**Background**
Hydraulic power units for presses and machine tools need full flow while a cylinder moves and almost none while it holds. A fixed pump wastes the difference as heat. We need a variable displacement axial piston pump with pressure compensation, which cuts its own flow at a set pressure. A four-pole electric motor drives it at 1,450 or 1,750 r/min.

**Goals**
- Deliver at least 45 L/min at 1,450 r/min and 160 bar.
- Hold a set pressure, adjustable at least from 20 to 180 bar. Duty is continuous at 160 bar; higher settings are brief.
- Let a fitter limit the greatest flow from outside, down to 15 L/min or less at 1,450 r/min.
- Return to full flow by itself, including at start with no pressure.
- Allow the shaft seal to be changed on the bench without disturbing the pumping parts.

**Constraints**
- Volume: 1,500 a year.
- Size, shaft included: at most 310 mm long, 230 mm wide and 220 mm high. Mass: at most 26 kg.
- Mounting: SAE B two-bolt, pilot 101.6 x 9.5 mm, bolts at 146 mm centres, shaft horizontal.
- Shaft: 22.22 mm with a 6.35 mm square key, ending 59 mm from the mounting face; clockwise seen from its end.
- Inlet and outlet: SAE code 61, 1 1/4 inch, M10 screws. Both pipes arrive from the rear, 75 mm apart.
- Case drain: G1/2, with its own line to tank and up to 1 bar in the case. The case must stay full of oil.
- Fluid: mineral oil, ISO VG 32 or 46, at 0 to 60 °C. The unit has its own relief valve and return filter.
- The maker casts and machines iron. Its largest milling vise opens 150 mm.

## Design

**What the flow and pressure ask for**

45 L/min at 1,450 r/min is 31.0 cm³ a turn before leakage. I aim for about 36 so that wear does not eat the flow. The setting must pass 180 bar, so I let the adjuster reach about 210 and size the pressure parts for that.

Nine 17 mm pistons on a 67 mm circle, with the plate tilted 15 degrees, have a stroke of 67 x tan 15° = 18.0 mm. Displacement is 9 x 227 mm² x 18.0 mm = 36.7 cm³. At 12 degrees it would be 29.1 cm³, too little even without leakage. Seven pistons of 19.3 mm would give the same volume, but the ideal flow ripple rises from 1.5 to 2.5 % and each ball carries 29 % more.

At 210 bar the shaft torque is 36.7 cm³ x 21 MPa / 2π = 123 N m. A piston pushes with 4.77 kN. Five under pressure put 5 x 4.77 / cos 15° = 24.7 kN on the plate, centred about 19 mm to the outlet side.

**Carrying a tilting plate under 25 kN**

The plate can roll in a cradle or hang on two pins. A cradle is narrower, but needs two accurate curved tracks and something to hold it down. Pins need only round parts and bores in line. They make the pump 208 mm wide over their screw heads, which the 230 mm limit allows.

The outlet-side pin takes 67 % of the thrust, 16.6 kN. Over 14 mm of bush that is 59 MPa, which suits a composite bush. Bending at the start of the pin's fillet is 16.6 kN x 7 mm / 782 mm³ = 150 MPa, so the flanged trunnions are C45 with hardened pins.

The yoke is ductile iron GJS-600, sand cast, and as deep as the housing allows with a 3.5 mm gap, because its eyes must stay in line. A nitrided wear plate is pressed into it. Bronze shoes, swaged over the piston balls, slide there on pockets fed through the pistons.

**Keeping the barrel flat on its ports**

Tilt also pushes the pistons sideways, by 23.8 kN x tan 15° = 6.4 kN. The barrel's spline is only 14 mm long and centred on the pivot, where this force acts, so the force hardly tips the barrel. The shaft carries it between a 6307 ball bearing in front and a needle bearing in the cover. Bending on the 27.4 mm body is 210 N m / 2,020 mm³ = 104 MPa, so the shaft is case-hardened 16MnCr5. At 160 bar the ball bearing carries 2.8 kN; with a rating of 33 kN that gives about 16,000 hours at 1,750 r/min.

The barrel is GJS-600, and its pistons run directly in honed bores. The thinnest wall round a cylinder, 2.75 mm at the circlip groove, sees about 21 x 8.5 / 2.75 = 65 MPa. It turns on a bronze valve plate, where V notches between the ports make the pressure change gradually. A spring of about 480 N presses the barrel on this plate and, through three pins and a ball guide, holds the shoes down.

**Making the flow fall at the set pressure**

A yoke that is pushed only by oil has no force at start, so a spring must hold full tilt. I put the bias spring and a 20 mm control piston on one line, on opposite sides of an arm on the yoke. The spring gives 160 N at full tilt and 280 N at none; 280 N / 314 mm² is 9 bar, below the lowest setting wanted.

The control piston rests on a screw through the cover, which is both the full-stroke stop and the flow limit. Its 15 mm of travel brings the tilt to 3.9 degrees, or 9.3 cm³ a turn. At no tilt the spring seat meets its guide tube. Full oil pressure then passes straight through the arm's tip, which is why the tip is hardened.

A 6 mm spool compares outlet pressure with a spring of 55 N/mm. One 1.5 mm turn of its screw changes the setting by 29 bar. With its screw this valve is about 160 mm long: standing behind the cover it would make the pump over 400 mm long. It lies beside the housing instead, parallel to the shaft.

**One box, opened at both ends**

Grey iron GJL-300 is stiff round the pins, and 26 kg leaves room for it, so aluminium has nothing to offer here. The housing is sand cast round a core, with walls of about 8 mm, 1.5 degrees of draft and 2 to 3 mm of stock on machined faces. Its rear frame is drawn 149.6 mm wide, so that the vise can grip it there if the casting comes out no wider than 150 mm.

The shaft could go in from the rear, but the bearing seat would then be bored 114 mm down inside the case. From the front it is a short open bore. The ring that closes this bore carries the seal and is also the mounting pilot. Four M4 screws hold it, and two M5 threads jack it out.

The port cover, also cast, takes both pipes in its rear face. At 64 L/min oil enters the 32 mm inlet at 1.3 m/s. The control chest points up when the pump is mounted, with the drain and fill plug on top of it, so the case stays full.

**Processes and bought parts**

At 1,500 a year, patterns and core boxes suit the housing, cover and yoke. Most other made parts are turned, with grinding stock where they are hardened. The barrel's spline goes right through for a broach, and the shaft's has run-out for a hob. The valve body is milled from iron bar and has one straight bore for the spool. The springs are coiled, and the gasket is cut with a steel-rule die. Bearings, lip seal, O-rings, bushes, circlips, dowels, plugs, key and cap screws are bought.

**Order of assembly**

The bias spring, its seat and its guide are clipped into a cartridge, so the spring cannot throw the yoke over while the cover is off. The cartridge goes in first, then the yoke with its bushes and wear plate, and the trunnions from the sides. The shaft with its bearing enters from the front, followed by the seal ring. The built-up barrel slides on from the rear. The cover follows, with valve plate, flow screw, sleeve and control piston already in it, and the compensator, fill plug and key come last. The compensator's stop pin is pressed in once the adjusting screw is in place; its hole goes right through, so that it can be driven out when the screw's O-ring is changed.

**Check against the brief**

- Flow: to be tested. Theoretical flow at 1,450 r/min is 53 L/min, so 45 needs 85 % volumetric efficiency.
- Pressure setting: met by calculation, about 12 to 209 bar. How steadily the pump holds it is not shown; the damping by the sleeve's 0.8 mm bleed hole has to be tested. The screw is set with the pump running. With no outward stop it would come right out when backed off past the lowest setting, and warm case oil would spurt at the fitter. A 3 mm pin across the valve body therefore catches a shoulder on the screw at 12 bar, with the O-ring still 0.9 mm inside its bore.
- Continuous duty at 160 bar: to be tested. I estimate 195 MPa at the yoke's eyes, which splay by 1 mrad, and a shaft slope of 0.8 mrad in the needle bearing.
- Flow limit: met, 13.5 L/min.
- Return to full flow: met by the spring; its speed is to be tested. At a sudden cut-off the arm stops the yoke, with an estimated 200 MPa in its fillet at 210 bar. This is the weak spot to test first.
- Seal change: met; the ring comes off over the shaft and its key. It also retains the bearing, so the shaft must not be pulled forward meanwhile.
- Size and mass: met, 279 x 208 x 200 mm and 23.1 kg.
- Mounting, shaft, ports and drain: met at the given sizes.
- Case full of oil: met if the pump is mounted chest up.
- Case pressure and fluid: met; the shaft seal is a 10 bar type, and its nitrile rubber suits mineral oil at 0 to 60 °C.
- Volume: met by the choice of processes; tooling is not costed.
- Vise: not assured for the housing's rear frame, which has only 0.4 mm to spare on the drawing. A sand casting of this width can vary by a millimetre or more, so the frame must be drawn narrower before the pattern is made; as drawn, an oversize casting needs its sides dressed. The cover is 166 mm wide over its pads, so it must be held without the vise: clamped in the notches of its pads while its rear is milled, then bolted to a plate by its port threads for the joint face.

design.py (build123d, millimetres) builds the pieces and their assembly, and ends with product, the parts list, where each made piece names the folder of its shop programs. Its other words: bodies: what moves as one, the first standing still; joins: how the copies of a body hold; joints: a tree, each at 0 in the pose drawn; after: joints that move first; holds_by: the pair that keeps a setting, or hand, or load; stops: copies that meet at the end of a range; loops: pins that close a linkage; followers: pushed along until they touch; springs: their two ends; order: each copy with the way it comes from, and how far; show: about six seconds of the product at work; stands: false if it is held, hung or bolted down; mounted: what a wall, door or bench holds; set: formed after fitting; part_of: the larger machine; yearly: how many are made in a year; spec: the ratings, loads, sizes and flows of such a product; turn: leaves its place by turning. Part 1 of 2:

FILE: design.py
"""Variable displacement axial piston pump, 37 cm3 a turn, pressure compensated.

Pump coordinates: the shaft's axis is x, the mounting face is x = 0.
Round pieces are drawn about their own z.
 It is mounted the other way up, with -z upward,
so that the fill plug and the case drain are the highest points of the case."""
import functools
import math

from build123d import *


# Mounting face: SAE B, two bolts, with the long 7/8 inch keyed shaft
PILOT_D, PILOT_H = 101.6, 9.5
BOLT_SPAN, SLOT_W, SLOT_MOUTH, SLOT_EASE = 146, 14.3, 82, 5
SHAFT_D, SHAFT_END = 22.22, 59
KEY_W, KEY_L, KEYWAY_L, KEYWAY_DEPTH = 6.35, 36, 40, 3.6

# Castings
DRAFT, STOCK = 1.5, 3
LEAN = math.tan(math.radians(DRAFT))
PIVOT_X, JOINT_X, REAR_X = -75, -143, -190
GASKET_T = 0.5
BACK_X = JOINT_X + GASKET_T
AXIS_Z = 111  # the port cover's foot lies this far under the shaft

# Housing, outside; outlines are halves, as (y, z, corner radius)
OVER, FAR_BACK, FAR_FRONT = 12, -160, 8  # a half is blended oversize, then trimmed
RIDGE, EAVE = (17, 89), (73, 30)
GABLE = [(-OVER, 89.7), (*RIDGE, 12), (*EAVE, 12), (EAVE[0], -EAVE[1], 14), (52, -56, 14), (-OVER, -84)]
GABLE_FRONT, GABLE_RAKE = (-24, 60, 40), 0.25
FRAME_W, FRAME_H, FRAME_R, FRAME_X, FRAME_PEAK = 74.8, 59, 13, -113, 81  # just under the 150 that the vise opens
FLANGE_R, FLANGE_W, FLANGE_T, FLANK, EAR_R = 60, 86, 12, 30, 10
WAIST = [(-12, 100), (-13, 61, 5), (-38, 60, 8), (-50, 76), (-50, 100)]  # (x, y): the scoop behind an ear
NUT_ROOM, NUT_ROOM_R, NUT_ROOM_X, NUT_ROOM_Y = (25, 46), 8.5, -11, 58  # its flat takes a 1/2 inch washer
BOSS_D, BOSS_Y = 68, 92
CHEST_W, CHEST_X, CHEST_Z = 27, -7, -102
BELLY_W, BELLY_X, BELLY_Z = 43, -80, -101
BLANK_X, BLANK_Z, BLANK_R, BLANK_Y = -33, -80, 19, 35  # the blank boss on each side of the chest
RIVET_AT, RIVET_D, RIVET_DEPTH = (-129, -41), 3, 5

# Housing, inside
ROOM = [(-OVER, 81.6), (13, 81, 6), (66, 24, 8), (66, -24, 8), (41, -51, 8), (-OVER, -72)]
ROOM_X, WALL = -32, 8
EYE_ROOM_D, EYE_ROOM_Y = 54, 69  # the walls stand back round the yoke's eyes
TOP_X, TOP_L, TOP_W, TOP_Z, TOP_PORT_Y = -112, 34, 30, -110, 15  # the pad of fill plug and drain
FILL_SEAT, FILL_SINK = 22, 4
DRAIN_THREAD, DRAIN_PITCH, DRAIN_DEPTH = 20.96, 1.814, 18  # G1/2 case drain
PLUG_THREAD, PLUG_PITCH, PLUG_DEPTH = 14, 1.5, 14
COVER_BOLTS = [(y, z) for y in (-61, 61) for z in (-48, 48)]
DOWELS = [(45, 56), (-45, -56)]
DOWEL_D, DOWEL_L, DOWEL_DEPTH = 6, 16, 9
DOWEL_SLOT_L = 7  # in the cover the second dowel sits in a slot, H7 across, that points at the first, so their distance may scatter
DOWEL_LINE = math.degrees(math.atan2(DOWELS[0][1], DOWELS[0][0]))

# Port cover
PLATE_X, BOLT_SEAT_X, BOLT_SEAT_D, RIB_X = -167, -165, 20, -178
SHOULDER = (36, 69)
PAD_W, PAD_H, LUG_R, NOTCH = 83, 35, 9, (67, 18, -172)
FOOT_W, FOOT_TOP = 57, -62
PORT_Y, PORT_D = 37.5, 32  # SAE flange ports 1 1/4, code 61
INLET, OUTLET = [(PORT_D, 39)], [(PORT_D, 20), (25, 35)]  # (diameter, depth)
PORT_BOLTS = [(side * PORT_Y + y, z) for side in (-1, 1) for y in (-15.1, 15.1) for z in (-29.35, 29.35)]
INLET_GALLERY, OUTLET_GALLERY = (180, 112, 16, 20), (0, 128, 8, 18)  # (middle, span, width, depth) behind the valve plate
SEAT_BAND, SEAT_GROOVE_W, SEAT_RELIEF, SEAT_VENT = 12, 4, 1, (108, 12)  # vented grooves bound the outlet's lands, or oil would lift the plate

# Bearings and seals
BEARING_BORE, BEARING_OD, BEARING_W, BEARING_X, BEARING_FIT = 35, 80, 21, -7, 0.01  # 6307, on a k5 seat
SHOULDER_D, SHOULDER_DEPTH, END_FLOAT = 70, 40, 0.2
NEEDLE_BORE, NEEDLE_OD, NEEDLE_L, NEEDLE_PROUD, NEEDLE_FIT = 20, 27, 25, 4, 0.02  # drawn cup in an N7 seat; it centres the valve plate
NEEDLE_X, TAIL_ROOM = JOINT_X + NEEDLE_PROUD, (22, 24)
SEAL_OD, SEAL_W, SEAL_X, SEAL_TRACK = 55, 11, 6.5, 34.9  # the bearing passes over the track without touching it
CORD, CORD_GROOVE_W, CORD_GROOVE_DEPTH = 3.1, 4.1, 2.5  # G series O-rings
BUSH_BORE, BUSH_OD, BUSH_L, BUSH_SINK = 20, 23, 15, 1
PLAY, PRESS, GRIND, LEAD_IN, COUNTERSINK = 0.03, 0.03, 0.15, 0.8, 0.5
EDGE_BREAK = 0.3  # the programs break the cut edges of housing, port cover and seal retainer by so much

# Seal retainer and trunnions
RETAINER_BORE, FACE_GROOVE, FACE_GROOVE_DEPTH = 49, (63, 75), 5
RETAINER_PCD, HEAD_ROOM, HEAD_SINK, JACK_THREAD = 90, 8, 4.4, 5
TRUNNION_D, TRUNNION_T, TRUNNION_PCD, SPIGOT_D, SPIGOT_BORE_L, PIN_FILLET = 64, 7, 47, 35, 32, 1.2

# Rotating group; lengths along the shaft count from the pivot, but SPLINE from the mounting face
PISTONS, PISTON_D, PISTON_L, PISTON_PLAY, PITCH_R, TILT = 9, 17, 48, 0.02, 33.5, 15
BALL_R, SOCKET_PLAY, NECK_R, OIL_HOLE = 6, 0.02, 3.6, 2.5
PISTON_HOLLOW, HOLLOW_DEPTH = 10, 30
SHOE_D, SHOE_NECK, SOLE, SHOE_T, SHOE_LIP, SHOE_POCKET = 22, 15.5, 10, 3.5, 3, 12
GUIDE_R, GUIDE_BACK, GUIDE_FLOOR, GUIDE_FRONT, GUIDE_BORE = 22, -4.5, 8, 13, 37.8
RING_D, RING_T, RING_HUB, RING_HOLE = 93, 4, 44.4, 19
RING_PITCH_R = round(PITCH_R * (1 + 1 / math.cos(math.radians(TILT))) / 2, 1)  # the middle of the shoes' ellipse
VALVE_D, VALVE_T, PORT_ARC, NOTCH_DEPTH = 94, 5, 128, 2
VALVE_PIN_D, VALVE_PIN_L, VALVE_PIN_R, VALVE_PIN_PROUD, VALVE_PIN_HOLE = 4, 10, 21, 3, (4.2, 3.5)
BARREL_D, BARREL_BACK, BARREL_FRONT, HUB_D, HUB_FRONT = 94, JOINT_X + VALVE_T - PIVOT_X, -12, 47, -6
NOSE_D, NOSE_FRONT = 37.4, 7  # the barrel's spline reaches so far each side of the pivot, where the pistons' side force acts
CYLINDER_DEPTH, SPRING_BORE, SPRING_FLOOR = 46.5, 42, -15
BAND, BAND_H, BAND_GROOVE_W, KIDNEY_W, KIDNEY_ARC = 11.5, 0.8, 3, 7, 14
CLIP_AT, CLIP_T, CLIP_GROOVE, CLIP_GROOVE_W = BARREL_BACK + 5, 1.75, 44.5, 1.85
WASHER_BORE, WASHER_T, PIN_D, PIN_L, PIN_R, PIN_HOLE, PIN_DEPTH = 30, 2, 3, 12, 20.5, 3.1, 12
MODULE, TEETH, PRESSURE_ANGLE, BACKLASH, SPLINE, RUN_OUT = 1, 30, 25, 0.1, (-86, -59), 10
SHAFT_BODY, COLLAR_D, COLLAR_T, CENTRE_D = 27.4, 44, 3, 5
WEAR_D, WEAR_BORE, WEAR_T, WEAR_PRESS = 94, 44, 4, 0.06

# Yoke and control
YOKE_W, YOKE_GAP, YOKE_RIM, YOKE_BACK, EYE_R = 64, 3.5, 8, 39, 18
YOKE_OUTLINE = [(14, 60, 20), (40, 44, 20), (YOKE_W + STOCK, 13), (YOKE_W + STOCK, -13), (40, -44, 20), (14, -56, 20)]
YOKE_HOLE, KNOCK_OUT_D, KNOCK_OUT_Y = 40, 5, 38
CONTROL_Z, TIP_AT, TIP_R, ARM_W = -77, 10, 8, 14
# The arm stops the swinging yoke at each cut-off, so it thickens and is filleted into the body; (x, z) and (y, z)
ARM_ROOT = -47
ARM_SIDE = [(7, ARM_ROOT), (-2, -56, 10), (4, -68, 6), (4, CONTROL_Z), (15, CONTROL_Z), (12, -58, 7), (26, -53), (26, ARM_ROOT)]
ARM_FRONT = [(22, ARM_ROOT), (ARM_W, -57, 8), (ARM_W, CONTROL_Z - 2 * TIP_R)]
TIP_X = PIVOT_X + TIP_AT * math.cos(math.radians(TILT)) + CONTROL_Z * math.sin(math.radians(TILT))
SWING = PIVOT_X + TIP_AT - TIP_X
PLUNGER_D, PLUNGER_L = 20, 43
SLEEVE_D, SLEEVE_L, SLEEVE_FLOOR, SLEEVE_AF, SLEEVE_THREAD, SLEEVE_TAIL, SLEEVE_SEAL_T = 30, 47, 2.5, 27, 22, 12, 2
SLEEVE_HOLE, FEED_D, FEED_R, BLEED_D = 7, 2, 6.8, 0.8  # control oil comes in by the feed hole; the bleed to the case damps the loop
CHAMBER_DEPTH, SLEEVE_TAPPED, PASSAGE_D, PASSAGE_Y = 15, 12.5, 2.5, 7.4
FLOW_THREAD, FLOW_LAND, FLOW_NOSE, FLOW_HEX, FLOW_TRAVEL, FLOW_BORE_DEPTH = 8, 10, 6, 5.5, 15, 36
POCKET_D, POCKET_X = 34, -13
TUBE_D, TUBE_L, TUBE_FLANGE, TUBE_ROOM, TUBE_VENT = 24, 36, 1.5, (17.5, 24.5), 3
SEAT_HEAD, STEM_D, STEM_GROOVE_D, STEM_GROOVE_W, STEM_SPARE = 3.5, 10, 9.6, 1.1, 1  # DIN 471 groove
BIAS_OD, BIAS_WIRE = 32, 3.2
BIAS_L = POCKET_X - TUBE_FLANGE - (TIP_X + TIP_R + SEAT_HEAD)

# Compensator; lengths count from its body's rear end
MOUNT_Y, VALVE_X, VALVE_Z, BODY_W, BODY_L = 54, -201, -82, 30, 136
PORT_P, PORT_A, PORT_T, PILOT_HOLE, DRILLING = 25, 38, 49, 4, 5
BODY_SCREWS = [(16, -10.5), (16, 10.5), (PORT_T - 4, -10.5), (PORT_T + 1, 10.5)]  # uneven, so that it fits one way only
RISER_D, RISER_DEPTH, CASE_DRAIN_Y, MOUNT_TOP = 9, 100, 28, -66
MOUNT_DRILLINGS = [(PORT_P, PORT_Y), (PORT_A, PASSAGE_Y), (PORT_T, CASE_DRAIN_Y - 3)]  # and the y at which each ends
PLUG_L, PLUG_SEAT, PLUG_SINK, COLLAR_ROOM = 8, 16, 5, 14
SPOOL_D, SPOOL_NECK, SPOOL_LIFT, SPOOL_NEUTRAL = 6, 4.5, 1.6, 0.6
SPOOL_AT, SPOOL_END, CHAMBER_D = PLUG_L + 0.6, 57, 17.5  # at rest the button lies on the chamber's floor, and the spool is clear of the plug
BUTTON_T, SET_SPRING_L, SPIGOT = 3, 41.5, 9.5  # set to 160 bar; 29 bar a turn
SET_IN, SET_OUT = 2.5, 7.5  # from there to 210 bar, where the adjuster's collar stops it, and to 12 bar, where a pin does
ADJUSTER_AT = SPOOL_END + BUTTON_T + SET_SPRING_L
STOP_PIN_D, STOP_PIN_L, STOP_PIN_Y, STOP_LAND, ADJUSTER_WAIST = 3, 24, 7, 6.4, 10  # the pin crosses the adjuster's waist, outside its O-ring
STOP_PIN_AT = ADJUSTER_AT + SET_OUT + STOP_LAND + STOP_PIN_D / 2
ADJUSTER_THREAD, ADJUSTER_LAND, ADJUSTER_COLLAR, ADJUSTER_HEX, HEX_L, BODY_THREAD, NUT_H = 20, 20, 24, 13, 8, 18, 10

COARSE = {4: 0.7, 5: 0.8, 6: 1, 8: 1.25, 10: 1.5, 12: 1.75}
FINE = 1.5
CLEARANCE = {4: 4.5, 5: 5.5, 12: 13.5}

# Faces that are machined; z points out of the metal
FRONT = Plane.YZ
BACK = Plane((BACK_X, 0, 0), (0, 1, 0), (-1, 0, 0))
NEAR = Plane((PIVOT_X, -BOSS_Y, 0), (1, 0, 0), (0, -1, 0))
FAR = Plane((PIVOT_X, BOSS_Y, 0), (1, 0, 0), (0, 1, 0))
TOP = Plane((TOP_X, 0, TOP_Z), (1, 0, 0), (0, 0, -1))
JOINT = Plane.YZ.offset(JOINT_X)
CONTROL = Plane((JOINT_X, 0, CONTROL_Z), (0, 1, 0), (1, 0, 0))
REAR = Plane((REAR_X, 0, 0), (0, 1, 0), (-1, 0, 0))
MOUNT = Plane((VALVE_X, MOUNT_Y, VALVE_Z), (1, 0, 0), (0, 1, 0))
FOOT = Plane((VALVE_X + PORT_P, PORT_Y, -AXIS_Z), (1, 0, 0), (0, 0, -1))
UP = (Align.CENTER, Align.CENTER, Align.MIN)
DOWN = (Align.CENTER, Align.CENTER, Align.MAX)


def polar(radius, angle):
    return radius * math.cos(math.radians(angle)), radius * math.sin(math.radians(angle))


def circle(radius, count, start=0):
    return [polar(radius, start + 360 * k / count) for k in range(count)]


def from_behind(places):
    """(y, z) as seen on a face that looks to the rear."""
    return [(y, -z) for y, z in places]


def outline(points):
    """A polygon; a third number rounds that corner."""
    with BuildSketch() as flat:
        with BuildLine():
            Polyline(*[p[:2] for p in points], close=True)
        make_face()
        for u, v, radius in (p for p in points if len(p) > 2):
            fillet(flat.vertices().sort_by_distance((u, v, 0))[0], radius)
    return flat.face() if flat.face().normal_at().Z > 0 else -flat.face()


def both_sides(half):
    return half + [(-p[0], *p[1:]) for p in reversed(half) if p[0]]


def section(points):
    """The half section (r, z) of a round piece; a third number is the radius of the arc that ends there."""
    with BuildSketch(Plane.XZ) as half:
        with BuildLine():
            for a, b in zip(points, points[1:] + points[:1]):
                RadiusArc(a[:2], b[:2], b[2]) if len(b) > 2 else Line(a[:2], b[:2])
        make_face()
    return half.sketch.face()


def holes(face, places, *steps):
    """Stepped holes into a face; a step is (diameter, depth)."""
    with Locations(face), Locations(*places):
        add(stepped_tool(steps), mode=Mode.SUBTRACT)


def stepped_tool(steps):
    tops = [0] + [depth for _, depth in steps]
    side = [(d / 2, -z) for (d, depth), top in zip(steps, tops) for z in (top, depth)]
    return Solid.revolve(section([(0, 0), *side, (0, -tops[-1])]), 360, Axis.Z)


def lead_in(face, d, width, angle):
    """A cone at a bore's mouth; the angle is the whole point's."""
    with Locations(face):
        Cone(d / 2, d / 2 + width, width / math.tan(math.radians(angle / 2)), align=DOWN, mode=Mode.SUBTRACT)


def tapped(d, depth, pitch=None):
    """The steps of a tapped hole: the thread, and its core hole two pitches deeper."""
    pitch = pitch or COARSE[d]
    return (d, depth), (round(d - pitch, 1), depth + 2 * pitch)


def relief(d, start, width, depth):
    """What a groove takes from a diameter."""
    with BuildPart() as ring:
        revolve(section([(d / 2 - depth, start), (d, start), (d, start + width), (d / 2 - depth, start + width)]), Axis.Z)
    return ring.part


def arc_slot(middle, span, width):
    with BuildSketch() as slot:
        SlotArc(Edge.make_circle(PITCH_R, start_angle=middle - span / 2, end_angle=middle + span / 2), width)
    return slot.face()


def spline_points(inner, outer, backlash):
    """Root, pitch and tip points of each involute flank."""
    pitch_r, angle = MODULE * TEETH / 2, math.radians(PRESSURE_ANGLE)

    def half_tooth(r):
        local = math.acos(pitch_r * math.cos(angle) / r)
        return math.degrees((math.pi * MODULE / 2 - backlash) / (2 * pitch_r) + math.tan(angle) - angle - math.tan(local) + local)

    flank = (inner, pitch_r, outer)
    return [[polar(r, 360 * k / TEETH + side * half_tooth(r)) for r in flank[::-side]] for k in range(TEETH) for side in (-1, 1)]


def spline_face(flanks):
    with BuildSketch() as teeth:
        with BuildLine():
            for flank, following in zip(flanks, flanks[1:] + flanks[:1]):
                ThreePointArc(*flank)
                Line(flank[-1], following[0])
        make_face()
    return teeth.face()


SPLINE_D = MODULE * (TEETH + 2)
HUB_BORE = MODULE * (TEETH - 2) + 0.5
HUB_TEETH = spline_points(HUB_BORE / 2 - 0.1, SPLINE_D / 2 + 0.15, 0)
RETAINER_SCREWS, JACK_HOLES = circle(RETAINER_PCD / 2, 4), circle(RETAINER_PCD / 2, 2, 45)
TRUNNION_SCREWS = circle(TRUNNION_PCD / 2, 3, 60)
CYLINDERS, PINS = circle(PITCH_R, PISTONS, 90), circle(PIN_R, 3, 90 + 180 / PISTONS)
M4, M5, M6 = tapped(4, 12.5), tapped(5, 11.5), tapped(6, 10)
M10, M12 = tapped(10, 18), tapped(12, 21)
FILL_AT, DRAIN_AT = (0, TOP_PORT_Y), (0, -TOP_PORT_Y)


# ---------------------------------------------------------------- housing

def free_edges(edges):
    """Those that don't lie on a face where the oversize half is trimmed."""
    return [e for e in edges if (p := e @ 0.5).Y > 0.1 - OVER and FAR_BACK + 0.1 < p.X < FAR_FRONT - 0.1]


def drawn_pad(face, width, radius, back=FAR_BACK):
    """A lump with an (x, z) outline that is drawn from the sand along y."""
    with BuildPart() as pad:
        extrude(Plane.XZ.offset(OVER) * face, width + OVER, dir=(0, 1, 0))
        draft([f for f in pad.faces() if abs(f.normal_at().Y) < 0.5], Plane.XZ.offset(-width).reverse(), DRAFT)
        if radius:
            fillet(pad.faces().sort_by(Axis.Y)[-1].edges(), radius)
        split(bisect_by=Plane.YZ.offset(back))
    return pad.part


def keel(front, bottom, top=-35):
    return outline([(2 * FAR_BACK, top), (2 * FAR_BACK, bottom), (front, bottom, 5), (front, top)])


def gable_face(side, inset=0):
    x, y, z = GABLE_FRONT
    return Plane((x - inset, y, side * z), z_dir=(-1, -LEAN, -side * GABLE_RAKE))


@functools.cache
def housing_casting():
    """The outside as cast, with stock on the faces to be machined; parted at y = 0."""
    with BuildPart() as scoop:
        extrude(outline(WAIST), AXIS_Z, both=True)
    with BuildPart() as flange:
        y, z = polar(FLANGE_R, 90 - FLANK)
        ear = z - (FLANGE_W - y) * math.tan(math.radians(FLANK))
        with BuildSketch(FRONT.offset(FAR_FRONT)):
            Circle(FLANGE_R)
            add(outline([(y, z), (FLANGE_W, ear, EAR_R), (FLANGE_W, -ear, EAR_R), (y, -z)]))
        extrude(amount=-53)
        split(bisect_by=Plane.XZ.offset(OVER), keep=Keep.BOTTOM)
        add(scoop.part, mode=Mode.SUBTRACT)
    with BuildPart() as frame:
        corners = [(-OVER, FRAME_PEAK), (FRAME_W, FRAME_H, FRAME_R), (FRAME_W, -FRAME_H, FRAME_R), (-OVER, -FRAME_PEAK)]
        extrude(FRONT.offset(FAR_BACK) * outline(corners), -FAR_BACK)
        split(bisect_by=Plane((FRAME_X, FRAME_W, 0), z_dir=(-1, -LEAN, 0)))
        fillet(free_edges(frame.faces().sort_by(Axis.X)[-1].edges()), 5)
    with BuildPart() as chest:
        add(drawn_pad(keel(CHEST_X, CHEST_Z, -40), CHEST_W, 4))
        add(drawn_pad(keel(BELLY_X, BELLY_Z), BELLY_W, 4))
        fillet(free_edges(chest.edges(Select.NEW)), 5)
    left, right, low = BLANK_X - BLANK_R, BLANK_X + BLANK_R, BLANK_Z - BLANK_R
    blank = outline([(left, -30), (left, low, BLANK_R - 0.1), (right, low, BLANK_R - 0.1), (right, -30)])
    left, right, low = TOP_X - TOP_L / 2, TOP_X + TOP_L / 2, TOP_Z - STOCK + 1
    top = outline([(left, BELLY_Z + WALL), (left, low, 2), (right, low, 2), (right, BELLY_Z + WALL)])
    boss = Pos(PIVOT_X, 0) * Face(Wire.make_circle(BOSS_D / 2))
    with BuildPart() as casting:
        extrude(FRONT.offset(FAR_BACK) * outline(GABLE), FAR_FRONT - FAR_BACK)
        for side in (1, -1):
            split(bisect_by=gable_face(side))
        fillet([e for e in free_edges(casting.edges()) if min((e @ 0).X, (e @ 1).X) > PIVOT_X and abs((e @ 0.5).Z) > 1], 7)
        add(scoop.part, mode=Mode.SUBTRACT)
        add(flange.part)
        fillet(free_edges(casting.edges(Select.NEW)), 6)
        fillet([e for e in casting.edges() if scoop.part.distance_to(e @ 0.5) < 0.001 and abs((e % 0.5).Z) < 0.999], 4)
        for lump, blend in ((frame.part, 6), (drawn_pad(boss, BOSS_Y + STOCK, 0), 6), (chest.part, 4),
                            (drawn_pad(blank, BLANK_Y, 1.5), 3), (drawn_pad(top, TOP_W, 1.5), 2)):
            add(lump)
            fillet(free_edges(casting.edges(Select.NEW)), blend)
        split(bisect_by=Plane((STOCK - 1, FLANGE_W, 0), z_dir=(-1, -LEAN, 0)))
        split(bisect_by=Plane((BACK_X - STOCK + 1, FRAME_W, 0), z_dir=(1, -LEAN, 0)))
        split(bisect_by=Plane.XZ, keep=Keep.BOTTOM)
        mirror(about=Plane.XZ)
    return casting.part


ROOM_FRONT = [Plane((ROOM_X, 0, 0), z_dir=(-1, -LEAN, 0)), gable_face(1, WALL + 1), gable_face(-1, WALL + 1), Plane((ROOM_X + 2, 40, 0), z_dir=(-1, -0.9, 0))]


@functools.cache
def housing_core():
    """The room inside, with a print at each end."""
    back = FAR_BACK - 15
    with BuildPart() as core:
        extrude(FRONT.offset(back) * outline(ROOM), -back)
        for wall in ROOM_FRONT:
            split(bisect_by=wall)
        fillet([e for e in free_edges(core.edges()) if min((e @ 0).X, (e @ 1).X) > PIVOT_X], 4)
        with Locations(FAR.offset(EYE_ROOM_Y - BOSS_Y)):
            Cone(EYE_ROOM_D / 2 + 3, EYE_ROOM_D / 2, 6, align=DOWN)
        fillet(core.faces().sort_by(Axis.Y)[-1].edges(), 3)
        add(drawn_pad(keel(BELLY_X - WALL, BELLY_Z + WALL - 1, -40), BELLY_W - WALL, 4, back))
        add(drawn_pad(keel(ROOM_X - 3, CHEST_Z + WALL - 1, -40), CHEST_W - WALL, 4, back))
        add(drawn_pad(keel(POCKET_X - STOCK, CHEST_Z + WALL - 1, -56), CHEST_W - WALL, 4, back))
        with Locations(FRONT.offset(ROOM_X - 10)):
            Cylinder(SHOULDER_D / 2 - STOCK, 70, align=UP)
        split(bisect_by=Plane((back + 3, 0, 0), z_dir=(1, -LEAN, 0)))
        split(bisect_by=Plane((25, 0, 0), z_dir=(-1, -LEAN, 0)))
        split(bisect_by=Plane.XZ, keep=Keep.BOTTOM)
        mirror(about=Plane.XZ)
    return core.part


def bolt_slot():
    """One open slot of the flange, with its mouth eased."""
    w, mouth, ease = SLOT_W / 2, SLOT_MOUTH, SLOT_EASE
    with BuildSketch() as slot:
        with BuildLine():
            ThreePointArc((BOLT_SPAN / 2, w), (BOLT_SPAN / 2 - w, 0), (BOLT_SPAN / 2, -w))
            for side in (1, -1):
                Line((BOLT_SPAN / 2, side * w), (mouth, side * w))
                RadiusArc((mouth, side * w), (mouth + ease, side * (w + ease)), -ease * side)
            Line((mouth + ease, w + ease), (mouth + ease, -w - ease))
        make_face()
    return slot.face()


def make_housing():
    with BuildPart() as housing:
        add(housing_casting())
        add(housing_core(), mode=Mode.SUBTRACT)
        for face in (FRONT, BACK, NEAR, FAR, TOP):
            split(bisect_by=face, keep=Keep.BOTTOM)
        holes(FRONT, [(0, 0)], (BEARING_OD, BEARING_W - BEARING_X), (SHOULDER_D, SHOULDER_DEPTH))  # housing seat 6307
        lead_in(FRONT, BEARING_OD, LEAD_IN, 90)
        holes(FRONT, RETAINER_SCREWS, *M4)
        for turn in (0, 180):
            extrude(FRONT * Rot(0, 0, turn) * bolt_slot(), -FLANGE_T - 3, mode=Mode.SUBTRACT)
        holes(BACK, from_behind(COVER_BOLTS), *M12)
        holes(BACK, from_behind(DOWELS), (DOWEL_D, DOWEL_DEPTH))
        holes(BACK, from_behind([(0, CONTROL_Z)]), (POCKET_D, POCKET_X - BACK_X))
        for face in (NEAR, FAR):
            holes(face, [(0, 0)], (SPIGOT_D, SPIGOT_BORE_L))
            lead_in(face, SPIGOT_D, LEAD_IN, 90)
            holes(face, TRUNNION_SCREWS, *M5)
            with BuildSketch(face):  # the flat seat for the mounting bolt's head is a milled pocket
                with Locations((NUT_ROOM_X - NUT_ROOM[0] / 2 - PIVOT_X, 0)):
                    RectangleRounded(*NUT_ROOM, NUT_ROOM_R)
            extrude(amount=NUT_ROOM_Y - BOSS_Y, mode=Mode.SUBTRACT)
        holes(NEAR.offset(FRAME_W - BOSS_Y), [(RIVET_AT[0] - PIVOT_X, RIVET_AT[1])], (RIVET_D, RIVET_DEPTH))
        holes(TOP, [DRAIN_AT], (DRAIN_THREAD, DRAIN_DEPTH))
        holes(TOP, [FILL_AT], (FILL_SEAT, FILL_SINK), (PLUG_THREAD, FILL_SINK + PLUG_DEPTH))
    return housing.part


# ---------------------------------------------------------------- port cover

PLATE = both_sides([(0, RIDGE[1] + 0.4), (*RIDGE, 12), (*SHOULDER, 10), (FRAME_W, FRAME_H, FRAME_R), (FRAME_W, -FRAME_H, FRAME_R), (SHOULDER[0], -SHOULDER[1])])


def cover_lump(points, back, radius):
    """A lump with a (y, z) outline at the joint, drawn from the sand toward the rear."""
    with BuildPart() as lump:
        extrude(JOINT.offset(STOCK) * outline(points), back - JOINT_X - STOCK)
        draft([f for f in lump.faces() if abs(f.normal_at().X) < 0.5], JOINT.reverse(), DRAFT)
        fillet(lump.faces().sort_by(Axis.X)[0].edges(), radius)
    return lump.part


@functools.cache
def cover_casting():
    """As cast, with stock on the joint, the rear and the compensator's seat; parted at the joint."""
    back, (notch_y, notch_z, notch_x) = REAR_X - STOCK, NOTCH
    with BuildPart() as notch:
        extrude(JOINT.offset(back - JOINT_X - 1) * outline([(notch_y, notch_z, 8), (100, notch_z), (100, -notch_z), (notch_y, -notch_z, 8)]), notch_x - back + 1, taper=DRAFT)
        fillet(notch.faces().sort_by(Axis.X)[-1].edges(), 3)
        mirror(about=Plane.XZ)
    foot = cover_lump(both_sides([(FOOT_W, FOOT_TOP, 5), (FOOT_W, -AXIS_Z, 5)]), back, 4)
    rib = cover_lump(both_sides([(RIDGE[0] - 1, RIDGE[1] - 0.5, 10), (34, 35, 5)]), RIB_X, 4)
    with BuildPart() as casting:
        add(cover_lump(both_sides([(52, 40, 20), (PAD_W, PAD_H, LUG_R), (PAD_W, -PAD_H, LUG_R), (52, -40, 20)]), back, 4))
        add(notch.part, mode=Mode.SUBTRACT)
        add(cover_lump(both_sides([(48, -30, 5), (48, FOOT_TOP - 8, 5)]), back, 3))
        for lump, blend in ((foot, 2.5), (rib, 2.5), (cover_lump(PLATE, PLATE_X, 2.5), 2)):
            add(lump)
            fillet([e for e in casting.edges(Select.NEW) if (e @ 0.5).X < JOINT_X + STOCK - 0.1], blend)
    return casting.part


def make_port_cover():
    with BuildPart() as cover:
        add(cover_casting())
        for face in (JOINT, REAR):
            split(bisect_by=face, keep=Keep.BOTTOM)
        holes(JOINT, [(0, 0)], (NEEDLE_OD - NEEDLE_FIT, NEEDLE_L - NEEDLE_PROUD), TAIL_ROOM)
        with BuildSketch(JOINT):
            for side in (1, -1):
                SlotArc(Edge.make_circle(PITCH_R + side * (SEAT_BAND + SEAT_GROOVE_W) / 2, start_angle=-90, end_angle=90), SEAT_GROOVE_W)
            SlotOverall(*SEAT_VENT, 90)
        extrude(amount=-SEAT_RELIEF, mode=Mode.SUBTRACT)
        lead_in(JOINT, NEEDLE_OD - NEEDLE_FIT, LEAD_IN, 60)
        for *slot, depth in (INLET_GALLERY, OUTLET_GALLERY):
            extrude(JOINT * arc_slot(*slot), depth, dir=(-1, 0, 0), mode=Mode.SUBTRACT)
        holes(JOINT, [(0, VALVE_PIN_R)], (VALVE_PIN_D, VALVE_PIN_L - VALVE_PIN_PROUD + 1))
        holes(JOINT, DOWELS[:1], (DOWEL_D, DOWEL_DEPTH))
        with BuildSketch(JOINT), Locations(DOWELS[1]):
            SlotOverall(DOWEL_SLOT_L, DOWEL_D, DOWEL_LINE)
        extrude(amount=-DOWEL_DEPTH, mode=Mode.SUBTRACT)
        holes(JOINT, COVER_BOLTS, (CLEARANCE[12], JOINT_X - BOLT_SEAT_X))
        holes(CONTROL, [(0, 0)], (SLEEVE_THREAD, SLEEVE_TAPPED), (SLEEVE_THREAD - FINE, CHAMBER_DEPTH), (FLOW_LAND, FLOW_BORE_DEPTH), (FLOW_THREAD, JOINT_X - REAR_X))
        lead_in(CONTROL.offset(-CHAMBER_DEPTH), FLOW_LAND, LEAD_IN, 60)
        holes(JOINT, [(PASSAGE_Y, VALVE_Z)], (PASSAGE_D, JOINT_X - VALVE_X - PORT_A + 1))  # control oil from the compensator
        holes(JOINT, [(CASE_DRAIN_Y, VALVE_Z)], (DRILLING, JOINT_X - VALVE_X - PORT_T + 3))  # the compensator's drain to the case
        holes(REAR, [(-PORT_Y, 0)], *INLET)
        holes(REAR, [(PORT_Y, 0)], *OUTLET)
        holes(REAR, PORT_BOLTS, *M10)
        holes(REAR, COVER_BOLTS, (BOLT_SEAT_D, BOLT_SEAT_X - REAR_X))
        with Locations(MOUNT), Locations((0, VALVE_Z - MOUNT_TOP)):  # the compensator's seat
            Box(200, 60, 30, align=(Align.CENTER, Align.MIN, Align.MIN), mode=Mode.SUBTRACT)
        for s, end in MOUNT_DRILLINGS:
            holes(MOUNT, [(s, 0)], (DRILLING, MOUNT_Y - end))
        holes(MOUNT, BODY_SCREWS, *M5)
        holes(FOOT, [(0, 0)], (PLUG_SEAT, PLUG_SINK), (10, PLUG_SINK + PLUG_L + 3), (RISER_D, RISER_DEPTH))  # outlet pressure to the compensator
    return cover.part


def gasket_face():
    with BuildSketch() as flat:
        add(outline(both_sides([(*RIDGE, 12), (*SHOULDER, 10), (FRAME_W, FRAME_H, FRAME_R), (FRAME_W, -FRAME_H, FRAME_R), (BELLY_W, -67, 4), (BELLY_W, BELLY_Z, 4)])))
        add(outline(both_sides([*ROOM[1:4], (BELLY_W - WALL, -57, 4), (BELLY_W - WALL, BELLY_Z + WALL - 2, 4)])), mode=Mode.SUBTRACT)
        for places, d in ((COVER_BOLTS, 13), (DOWELS, DOWEL_D + 0.5)):
            with Locations(*places):
                Circle(d / 2, mode=Mode.SUBTRACT)
    return flat.face()


def make_gasket():
    with BuildPart() as gasket:
        extrude(gasket_face(), GASKET_T, dir=(0, 0, 1))
    return gasket.part


# ---------------------------------------------------------------- seal retainer, trunnion, shaft

LAND_R, PILOT_R, RETAINER_BACK = (BEARING_OD - PLAY) / 2, (PILOT_D - PLAY) / 2, BEARING_X + END_FLOAT
RETAINER_OUTLINE = [(LAND_R - 0.3, RETAINER_BACK), (LAND_R, RETAINER_BACK + 0.3), (LAND_R, 0), (PILOT_R, 0), (PILOT_R, PILOT_H - 2.5), (PILOT_R - 0.9, PILOT_H)]
RETAINER_INSIDE = [(SHOULDER_D / 2, RETAINER_BACK), (SHOULDER_D / 2, BEARING_X + 1), (SEAL_OD / 2 + 0.5, BEARING_X + 1), (SEAL_OD / 2, BEARING_X + 2.4),
                   (SEAL_OD / 2, SEAL_X), (RETAINER_BORE / 2, SEAL_X), (RETAINER_BORE / 2, PILOT_H)]


def make_seal_retainer():
    """z = 0 is the mounting face. The outside is the SAE B pilot."""
    with BuildPart() as retainer:
        revolve(section(RETAINER_OUTLINE + RETAINER_INSIDE[::-1]), Axis.Z)
        add(relief(2 * LAND_R, -CORD_GROOVE_W, CORD_GROOVE_W, CORD_GROOVE_DEPTH), mode=Mode.SUBTRACT)
        with BuildSketch(Plane.XY.offset(PILOT_H)):
            Circle(FACE_GROOVE[1] / 2)
            Circle(FACE_GROOVE[0] / 2, mode=Mode.SUBTRACT)
        extrude(amount=-FACE_GROOVE_DEPTH, mode=Mode.SUBTRACT)
        holes(Plane.XY.offset(PILOT_H), RETAINER_SCREWS, (HEAD_ROOM, HEAD_SINK), (CLEARANCE[4], PILOT_H))
        holes(Plane.XY.offset(PILOT_H), JACK_HOLES, (JACK_THREAD, PILOT_H))  # threads for jacking screws
        for place in JACK_HOLES:
            lead_in(Plane((*place, PILOT_H)), JACK_THREAD, COUNTERSINK, 90)
    return retainer.part


TRUNNION_REACH = BOSS_Y - YOKE_W - 0.25
TRUNNION_GROOVE = -4 - CORD_GROOVE_W


def trunnion_outline(stock=0):
    """From the pin's end to the flange's outer face; z = 0 lies on the boss."""
    pin, spigot, end = (BUSH_BORE - PLAY) / 2 + stock, (SPIGOT_D - PLAY) / 2 + stock, YOKE_W - BUSH_SINK - BUSH_L - BOSS_Y
    shoulder = -TRUNNION_REACH - stock
    return [(pin - stock - 1, end), (pin, end + stock + 1), (pin, shoulder - PIN_FILLET), (pin + PIN_FILLET, shoulder, PIN_FILLET),
            (spigot - 2 * stock - 1, shoulder), (spigot, 2 * stock + 2 - TRUNNION_REACH),
            (spigot, 0), (TRUNNION_D / 2, 0), (TRUNNION_D / 2, TRUNNION_T - 0.6), (TRUNNION_D / 2 - 0.6, TRUNNION_T)]


def make_trunnion():
    side = trunnion_outline()
    with BuildPart() as trunnion:
        revolve(section([(0, side[0][1]), *side, (0, TRUNNION_T)]), Axis.Z)
        add(relief(SPIGOT_D - PLAY, TRUNNION_GROOVE, CORD_GROOVE_W, CORD_GROOVE_DEPTH), mode=Mode.SUBTRACT)
        holes(Plane.XY.offset(TRUNNION_T), TRUNNION_SCREWS, (CLEARANCE[5], TRUNNION_T))
        holes(Plane.XY.offset(TRUNNION_T), [(0, 0)], *M6)  # for an extractor
        lead_in(Plane.XY.offset(TRUNNION_T), M6[0][0], COUNTERSINK, 90)
    return trunnion.part


SHAFT_TAIL, SHAFT_STEP = NEEDLE_X - NEEDLE_L - 1, 8
COLLAR_X = BEARING_X - BEARING_W
SHAFT_GROOVE_D, SHAFT_GROOVE_W = 33, 1.6  # DIN 471


def shaft_outline(stock=0):
    """From the tail to the keyed end; z is the pump's x."""
    tail, seat, track, end = (d / 2 + stock for d in (NEEDLE_BORE, BEARING_BORE + BEARING_FIT, SEAL_TRACK, SHAFT_D))
    body, teeth = SHAFT_BODY / 2, SPLINE_D / 2
    return [(tail - 1, SHAFT_TAIL), (tail, SHAFT_TAIL + 1), (tail, NEEDLE_X + 1), (body, NEEDLE_X + 5),
            (body, SPLINE[0]), (teeth, SPLINE[0] + 2.3), (teeth, SPLINE[1] - 2.3), (body, SPLINE[1]), (body, SPLINE[1] + RUN_OUT), (teeth, SPLINE[1] + RUN_OUT + 6),
            (teeth, COLLAR_X - COLLAR_T - 3), (teeth + 3, COLLAR_X - COLLAR_T, 3), (COLLAR_D / 2, COLLAR_X - COLLAR_T), (COLLAR_D / 2, COLLAR_X),
            (seat, COLLAR_X), (seat, BEARING_X), (track, BEARING_X + SHAFT_GROOVE_W), (track, SHAFT_STEP - 2), (track - 1, SHAFT_STEP), (end + 2, SHAFT_STEP), (end, SHAFT_STEP + 2, 2),
            (end, SHAFT_END - 1), (end - 1, SHAFT_END)]


def make_shaft():
    cone = CENTRE_D / 2 / math.tan(math.radians(30))
    with BuildPart() as gaps:
        with BuildSketch(Plane.XY.offset(SPLINE[0])):
            Circle(SPLINE_D)
            add(spline_face(spline_points(MODULE * (TEETH / 2 - 1.25), SPLINE_D / 2 + 0.1, BACKLASH)), mode=Mode.SUBTRACT)
        extrude(amount=SPLINE[1] - SPLINE[0])
    with BuildPart() as shaft:
        revolve(section([(0, SHAFT_TAIL + cone), (CENTRE_D / 2, SHAFT_TAIL), *shaft_outline(), (CENTRE_D / 2, SHAFT_END), (0, SHAFT_END - cone)]), Axis.Z)
        add(gaps.part, mode=Mode.SUBTRACT)
        add(relief(BEARING_BORE, BEARING_X, SHAFT_GROOVE_W, (BEARING_BORE - SHAFT_GROOVE_D) / 2), mode=Mode.SUBTRACT)
        with BuildSketch(Plane.XZ.offset(SHAFT_D / 2 - KEYWAY_DEPTH)):
            with Locations((0, SHAFT_END)):
                SlotOverall(2 * KEYWAY_L, KEY_W - PRESS, 90)
        extrude(amount=KEY_W, mode=Mode.SUBTRACT)
    return shaft.part


# ---------------------------------------------------------------- rotating group

HUB_RELIEF = SPLINE_D / 2 + 0.5
BARREL_OUTLINE = [(BARREL_D / 2 - 1, BARREL_BACK), (BARREL_D / 2, BARREL_BACK + 1), (BARREL_D / 2, BARREL_FRONT - 1), (BARREL_D / 2 - 1, BARREL_FRONT),
                  (HUB_D / 2, BARREL_FRONT), (HUB_D / 2, HUB_FRONT - 0.5), (HUB_D / 2 - 0.5, HUB_FRONT),
                  (NOSE_D / 2, HUB_FRONT), (NOSE_D / 2, NOSE_FRONT - 1), (NOSE_D / 2 - 1, NOSE_FRONT)]
BARREL_INSIDE = [(PITCH_R - BAND / 2, BARREL_BACK), (PITCH_R - BAND / 2, BARREL_BACK + BAND_H), (SPRING_BORE / 2, BARREL_BACK + BAND_H),
                 (SPRING_BORE / 2, SPRING_FLOOR), (HUB_RELIEF, SPRING_FLOOR), (HUB_RELIEF, -NOSE_FRONT), (HUB_BORE / 2, 0.5 - NOSE_FRONT),
                 (HUB_BORE / 2, NOSE_FRONT - 0.5), (HUB_BORE / 2 + 1, NOSE_FRONT)]
BAND_GROOVE_R = PITCH_R + (BAND + BAND_GROOVE_W) / 2


def make_barrel():
    with BuildPart() as barrel:
        revolve(section(BARREL_OUTLINE + BARREL_INSIDE[::-1]), Axis.Z)
        with Locations((0, 0, CLIP_AT)):  # DIN 472 groove
            Cylinder(CLIP_GROOVE / 2, CLIP_GROOVE_W, align=UP, mode=Mode.SUBTRACT)
        with BuildSketch(Plane.XY.offset(BARREL_BACK)):  # a vented groove parts the sealing band from the pads that steady the rim
            Circle(BAND_GROOVE_R + BAND_GROOVE_W / 2)
            Circle(BAND_GROOVE_R - BAND_GROOVE_W / 2, mode=Mode.SUBTRACT)
            with PolarLocations(BAND_GROOVE_R, PISTONS, 90):
                Rectangle(BARREL_D, BAND_GROOVE_W, align=(Align.MIN, Align.CENTER))
        extrude(amount=BAND_H, mode=Mode.SUBTRACT)
        holes(Plane.XY.offset(BARREL_FRONT), CYLINDERS, (PISTON_D, CYLINDER_DEPTH))
        for y, z in CYLINDERS:
            lead_in(Plane((y, z, BARREL_FRONT)), PISTON_D, COUNTERSINK, 60)
        holes(Plane.XY.offset(HUB_FRONT), PINS, (PIN_HOLE, PIN_DEPTH))
        with BuildSketch(Plane.XY.offset(BARREL_BACK)):
            with PolarLocations(0, PISTONS):
                add(arc_slot(90, KIDNEY_ARC, KIDNEY_W))
        extrude(amount=BARREL_FRONT - CYLINDER_DEPTH - BARREL_BACK, mode=Mode.SUBTRACT)
        extrude(spline_face(HUB_TEETH), NOSE_FRONT, both=True, mode=Mode.SUBTRACT)
    return barrel.part


def on_ball(radius, z):
    return math.sqrt(radius**2 - z**2), z


def piston_outline(stock=0):
    """From the open end to the ball's crown; the ball's centre is the origin."""
    r, ball = (PISTON_D - PISTON_PLAY) / 2 + stock, BALL_R + stock
    side, under = polar(ball, -45)
    return [(r - stock - 0.5, -PISTON_L), (r, stock + 0.5 - PISTON_L), (r, -stock - 11), (r - stock - 3.5, -7.5), (NECK_R, -6.1), (NECK_R, under - side + NECK_R),
            (side, under), (*on_ball(ball, BALL_R - 0.4), -ball)]


def make_piston():
    side, r, floor = piston_outline(), PISTON_HOLLOW / 2, HOLLOW_DEPTH - PISTON_L
    with BuildPart() as piston:
        revolve(section([(0, floor + r / math.tan(math.radians(70))), (r, floor), (r, -PISTON_L), *side, (0, side[-1][1])]), Axis.Z)
        holes(Plane.XY.offset(BALL_R), [(0, 0)], (OIL_HOLE, PISTON_L))
    return piston.part


SHOE_OUTLINE = [(SHOE_NECK / 2, 1), (SHOE_NECK / 2, SOLE - SHOE_T), (SHOE_D / 2, SOLE - SHOE_T), (SHOE_D / 2, SOLE)]
SHOE_POCKET_DEPTH, SHOE_HOLE, CUP_R = 0.6, 1.5, BALL_R + SOCKET_PLAY


def shoe_with(skirt):
    with BuildPart() as shoe:
        revolve(section([(0, CUP_R), *skirt, *SHOE_OUTLINE, (0, SOLE)]), Axis.Z)
        holes(Plane.XY.offset(SOLE), [(0, 0)], (SHOE_POCKET, SHOE_POCKET_DEPTH), (SHOE_HOLE, SOLE))
    return shoe.part


def make_shoe():
    """As swaged over the piston's ball, whose centre is the origin."""
    return shoe_with([(*on_ball(CUP_R, -SHOE_LIP), CUP_R), (BALL_R + 0.4, -SHOE_LIP)])


RING_FRONT = SOLE - SHOE_T - 0.05
RING_BACK, RING_NOSE, SOCKET_R = RING_FRONT - RING_T, SOLE - 0.5, GUIDE_R + PLAY
RING_HOLES = circle(RING_PITCH_R, PISTONS, 90)
RING_OUTLINE = [(RING_D / 2, RING_BACK), (RING_D / 2, RING_FRONT), (RING_HUB / 2, RING_FRONT), (RING_HUB / 2, RING_NOSE)]


def make_shoe_retainer():
    with BuildPart() as ring:
        revolve(section([*RING_OUTLINE, on_ball(SOCKET_R, RING_NOSE), (*on_ball(SOCKET_R, RING_BACK), SOCKET_R)]), Axis.Z)
        holes(Plane.XY.offset(RING_FRONT), RING_HOLES, (RING_HOLE, RING_T))
    return ring.part


GUIDE_INSIDE = [(GUIDE_BORE / 2, GUIDE_BACK), (GUIDE_BORE / 2, GUIDE_FLOOR - 1), (GUIDE_BORE / 2 - 1, GUIDE_FLOOR),
                (HUB_BORE / 2 + 1, GUIDE_FLOOR), (HUB_BORE / 2, GUIDE_FLOOR + 0.5), (HUB_BORE / 2, GUIDE_FRONT)]


def make_ball_guide():
    """A cap over the barrel's nose, splined to the shaft ahead of it."""
    with BuildPart() as guide:
        revolve(section([on_ball(GUIDE_R, GUIDE_BACK), (*on_ball(GUIDE_R, GUIDE_FRONT), -GUIDE_R), *GUIDE_INSIDE[::-1]]), Axis.Z)
        extrude(spline_face(HUB_TEETH), GUIDE_FRONT, both=True, mode=Mode.SUBTRACT)
    return guide.part


# A V notch runs from each dead centre to the arc that follows, so a cylinder's pressure changes gently and no oil is trapped.
# The change is half done 2 degrees before dead centre, which helps the bias spring with 15 N m at 160 bar.
NOTCH_TIP, NOTCH_END = (0, PITCH_R), polar(PITCH_R, PORT_ARC / 2)
NOTCH_END_DEPTH = NOTCH_DEPTH * math.dist(NOTCH_TIP, NOTCH_END) / (math.dist(NOTCH_TIP, NOTCH_END) - KIDNEY_W / 2)
VALVE_BORE = NEEDLE_OD + 0.1


def make_valve_plate():
    end = Plane(NOTCH_END, z_dir=Vector(NOTCH_END) - Vector(NOTCH_TIP), x_dir=(0, 0, 1))
    with BuildPart() as notch:
        loft([Vertex(*NOTCH_TIP, 0), end * outline([(-NOTCH_END_DEPTH, 0), (0, NOTCH_END_DEPTH), (0, -NOTCH_END_DEPTH)])])
    with BuildPart() as plate:
        Cylinder(VALVE_D / 2, VALVE_T, align=DOWN)
        holes(Plane.XY, [(0, 0)], (VALVE_BORE, VALVE_T))
        holes(Plane((0, VALVE_PIN_R, -VALVE_T), z_dir=(0, 0, -1)), [(0, 0)], VALVE_PIN_HOLE)  # blind, so that the plate can't lie face down
        with PolarLocations(0, 2):
            add(notch.part, mode=Mode.SUBTRACT)
        for middle in (0, 180):
            extrude(arc_slot(middle, PORT_ARC, KIDNEY_W), VALVE_T, dir=(0, 0, -1), mode=Mode.SUBTRACT)
    return plate.part


def wear_plate_rim(stock=0):
    r = (WEAR_D + WEAR_PRESS) / 2 + stock
    return [(r - stock - 0.5, WEAR_T), (r, WEAR_T - 2 * stock - 1), (r, 0)]


def make_wear_plate():
    with BuildPart() as plate:
        revolve(section([(WEAR_BORE / 2, WEAR_T), *wear_plate_rim(), (WEAR_BORE / 2, 0)]), Axis.Z)
    return plate.part


# ---------------------------------------------------------------- yoke and control

YOKE_FACE = Plane((YOKE_RIM, 0, 0), (0, 1, 0), (-1, 0, 0))
YOKE_SIDES = [Plane((0, side * YOKE_W, 0), (1, 0, 0), (0, side, 0)) for side in (-1, 1)]
YOKE_STOCK, TIP_CUTTER, TIP_ARC = 2, 12, (40, 155)
WEAR_FLOOR, CHEEK_Y, CHEEK_R, CHEEK_CUTTER = SOLE + WEAR_T, YOKE_W - BUSH_SINK - BUSH_L, 3, 16
KNOCK_OUTS = [(-KNOCK_OUT_Y, 0), (KNOCK_OUT_Y, 0)]


def near_walls():
    """What the yoke's far half swings toward, about the pivot: the housing's cored walls and the bias spring. z points into the room."""
    floors = [Plane((0, *a[:2]), z_dir=(0, b[1] - a[1], a[0] - b[0])) for a, b in zip(ROOM[3:], ROOM[4:])] + [Plane.XY.offset(CONTROL_Z + BIAS_OD / 2 - 1)]
    front = [Plane(Pos(-PIVOT_X) * wall.location) for wall in ROOM_FRONT]
    return front + [Plane(Rot(0, -TILT, 0) * wall.location) for wall in front + floors]


@functools.cache
def yoke_casting():
    """At no tilt, about its pivot; as cast, parted at x = TIP_AT. It is as deep as the housing allows, so that the eyes stay in line."""
    rim, cheek, parting = YOKE_RIM - YOKE_STOCK, CHEEK_Y - YOKE_STOCK, Plane.YZ.offset(TIP_AT)
    with BuildPart() as side_view:
        eye = [(YOKE_BACK, 70), (rim, 70), (rim, 26, 6), (-EYE_R, EYE_R - 4, EYE_R - 1)]
        extrude(Plane.XZ * outline(eye + [(x, -z, *r) for x, z, *r in eye[::-1]]), 2 * YOKE_W, both=True)
    with BuildPart() as channel:
        extrude(Rot(0, 0, -90) * outline(both_sides([(cheek + 0.8, -EYE_R - 1), (cheek, rim, CHEEK_R)])), 70, both=True)
    with BuildPart() as arm:
        for way in (1, -1):
            extrude(parting * outline(both_sides(ARM_FRONT)), way * YOKE_BACK, taper=DRAFT)
        with BuildSketch(Plane.XZ):
            add(outline(ARM_SIDE))
            with Locations((TIP_AT, CONTROL_Z)):
                Circle(TIP_R + YOKE_STOCK - 0.5)
        extrude(amount=YOKE_W, both=True, mode=Mode.INTERSECT)
    with BuildPart() as casting:
        for way in (1, -1):
            extrude(parting * outline(both_sides(YOKE_OUTLINE)), way * YOKE_BACK, taper=DRAFT)
        add(side_view.part, mode=Mode.INTERSECT)
        add(channel.part, mode=Mode.SUBTRACT)
        for wall in near_walls():
            split(bisect_by=wall.offset(YOKE_GAP))
        split(bisect_by=Plane.XZ, keep=Keep.BOTTOM)
        mirror(about=Plane.XZ)
        add(arm.part)
        with Locations(parting):  # the pocket as cast
            Cone(WEAR_D / 2 - YOKE_STOCK - 1.5, WEAR_D / 2 - YOKE_STOCK - 2, TIP_AT - rim, align=DOWN, mode=Mode.SUBTRACT)
        with Locations(Rot(0, -TILT / 2, 0) * parting.offset(-4).location):  # the shaft's way through
            Cone(YOKE_HOLE / 2, YOKE_HOLE / 2 + 40 * math.tan(math.radians(TILT / 2 + DRAFT)), 40, align=UP, mode=Mode.SUBTRACT)
    return casting.part


def make_yoke():
    with BuildPart() as yoke:
        add(yoke_casting())
        with BuildSketch():  # the cheeks are milled, since the barrel runs between them
            with Locations(*[(YOKE_RIM, side * (CHEEK_Y - CHEEK_CUTTER / 2)) for side in (1, -1)]):
                RectangleRounded(2 * EYE_R, CHEEK_CUTTER, CHEEK_R, align=(Align.MAX, Align.CENTER))
        extrude(amount=YOKE_W, both=True, mode=Mode.SUBTRACT)
        holes(YOKE_FACE.offset(CHEEK_R), [(0, 0)], (WEAR_D, WEAR_FLOOR - YOKE_RIM + CHEEK_R))
        holes(YOKE_FACE, KNOCK_OUTS, (KNOCK_OUT_D, YOKE_BACK))  # to drive the wear plate out
        for face in YOKE_SIDES:
            split(bisect_by=face, keep=Keep.BOTTOM)
            holes(face, [(0, 0)], (BUSH_OD, YOKE_W - CHEEK_Y + CHEEK_R))
            lead_in(face, BUSH_OD, COUNTERSINK, 60)
        with BuildSketch(Plane.XZ):  # the tip is milled round
            with Locations((TIP_AT, CONTROL_Z)):
                with Locations(*[polar(TIP_R + TIP_CUTTER / 2, angle) for angle in TIP_ARC]):
                    Circle(TIP_CUTTER / 2)
                add(Face(Wire.make_circle(TIP_R + TIP_CUTTER)) - outline([(0, 0), *[polar(60, angle) for angle in TIP_ARC]]))
                Circle(TIP_R, mode=Mode.SUBTRACT)
        extrude(amount=ARM_W + 1, both=True, mode=Mode.SUBTRACT)
    return yoke.part


def plunger_outline(stock=0):
    r, edge = (PLUNGER_D - PLAY) / 2 + stock, 0.5 + stock
    return [(r - edge, -PLUNGER_L), (r, edge - PLUNGER_L), (r, -edge), (r - edge - stock, stock)]


def make_control_piston():
    with BuildPart() as piston:
        revolve(section([(0, -PLUNGER_L), *plunger_outline(), (0, 0)]), Axis.Z)
    return piston.part


RELIEF_W, RELIEF_DEPTH, SLEEVE_FLATS = 3, 1.1, 12
SLEEVE_X, BLEED_AT = JOINT_X + SLEEVE_SEAL_T, SLEEVE_FLOOR + 1.2
SLEEVE_OUTLINE = [(SLEEVE_THREAD / 2 - 1.2, -SLEEVE_TAIL), (SLEEVE_THREAD / 2, 1.2 - SLEEVE_TAIL), (SLEEVE_THREAD / 2, 0),
                  (SLEEVE_D / 2, 0), (SLEEVE_D / 2, SLEEVE_L - 0.5), (SLEEVE_D / 2 - 0.5, SLEEVE_L)]

def make_control_sleeve():
    """z = 0 is the shoulder that lies on the bonded seal."""
    with BuildPart() as sleeve:
        revolve(section([(SLEEVE_HOLE / 2, -SLEEVE_TAIL), *SLEEVE_OUTLINE, (SLEEVE_HOLE / 2, SLEEVE_L)]), Axis.Z)
        add(relief(SLEEVE_THREAD, -RELIEF_W, RELIEF_W, RELIEF_DEPTH), mode=Mode.SUBTRACT)
        holes(Plane.XY.offset(SLEEVE_L), [(0, 0)], (PLUNGER_D, SLEEVE_L - SLEEVE_FLOOR))
        holes(Plane.XY.offset(SLEEVE_FLOOR), [(FEED_R, 0)], (FEED_D, SLEEVE_FLOOR + SLEEVE_TAIL))
        holes(Plane.YZ.offset(SLEEVE_D / 2), [(0, BLEED_AT)], (BLEED_D, SLEEVE_D / 2))
        with Locations(*[(0, side * (SLEEVE_AF / 2 + 5), SLEEVE_L) for side in (-1, 1)]):  # spanner flats
            Box(SLEEVE_D, 10, SLEEVE_FLATS, align=DOWN, mode=Mode.SUBTRACT)
    return sleeve.part


def hexagon_end(across, start, length):
    with BuildPart() as waste:
        with BuildSketch(Plane.XY.offset(start)):
            Circle(across)
            RegularPolygon(across / 2, 6, major_radius=False, mode=Mode.SUBTRACT)
        extrude(amount=length)
    return waste.part


# The flow screw goes in from inside, and its land is caught between the bore's floor and the sleeve
PLUNGER_X, FLOW_X = TIP_X - TIP_R, JOINT_X - FLOW_BORE_DEPTH
FLOW_LAND_L, FLOW_TIP, FLOW_HEX_AT, FLOW_END = SLEEVE_X - SLEEVE_TAIL - FLOW_TRAVEL - FLOW_X, PLUNGER_X - PLUNGER_L - FLOW_X, -35, -41
FLOW_GROOVE, FLOW_RELIEF = (1.5, 2.5, 1.5), (-2, 2, 0.9)  # start, width, depth
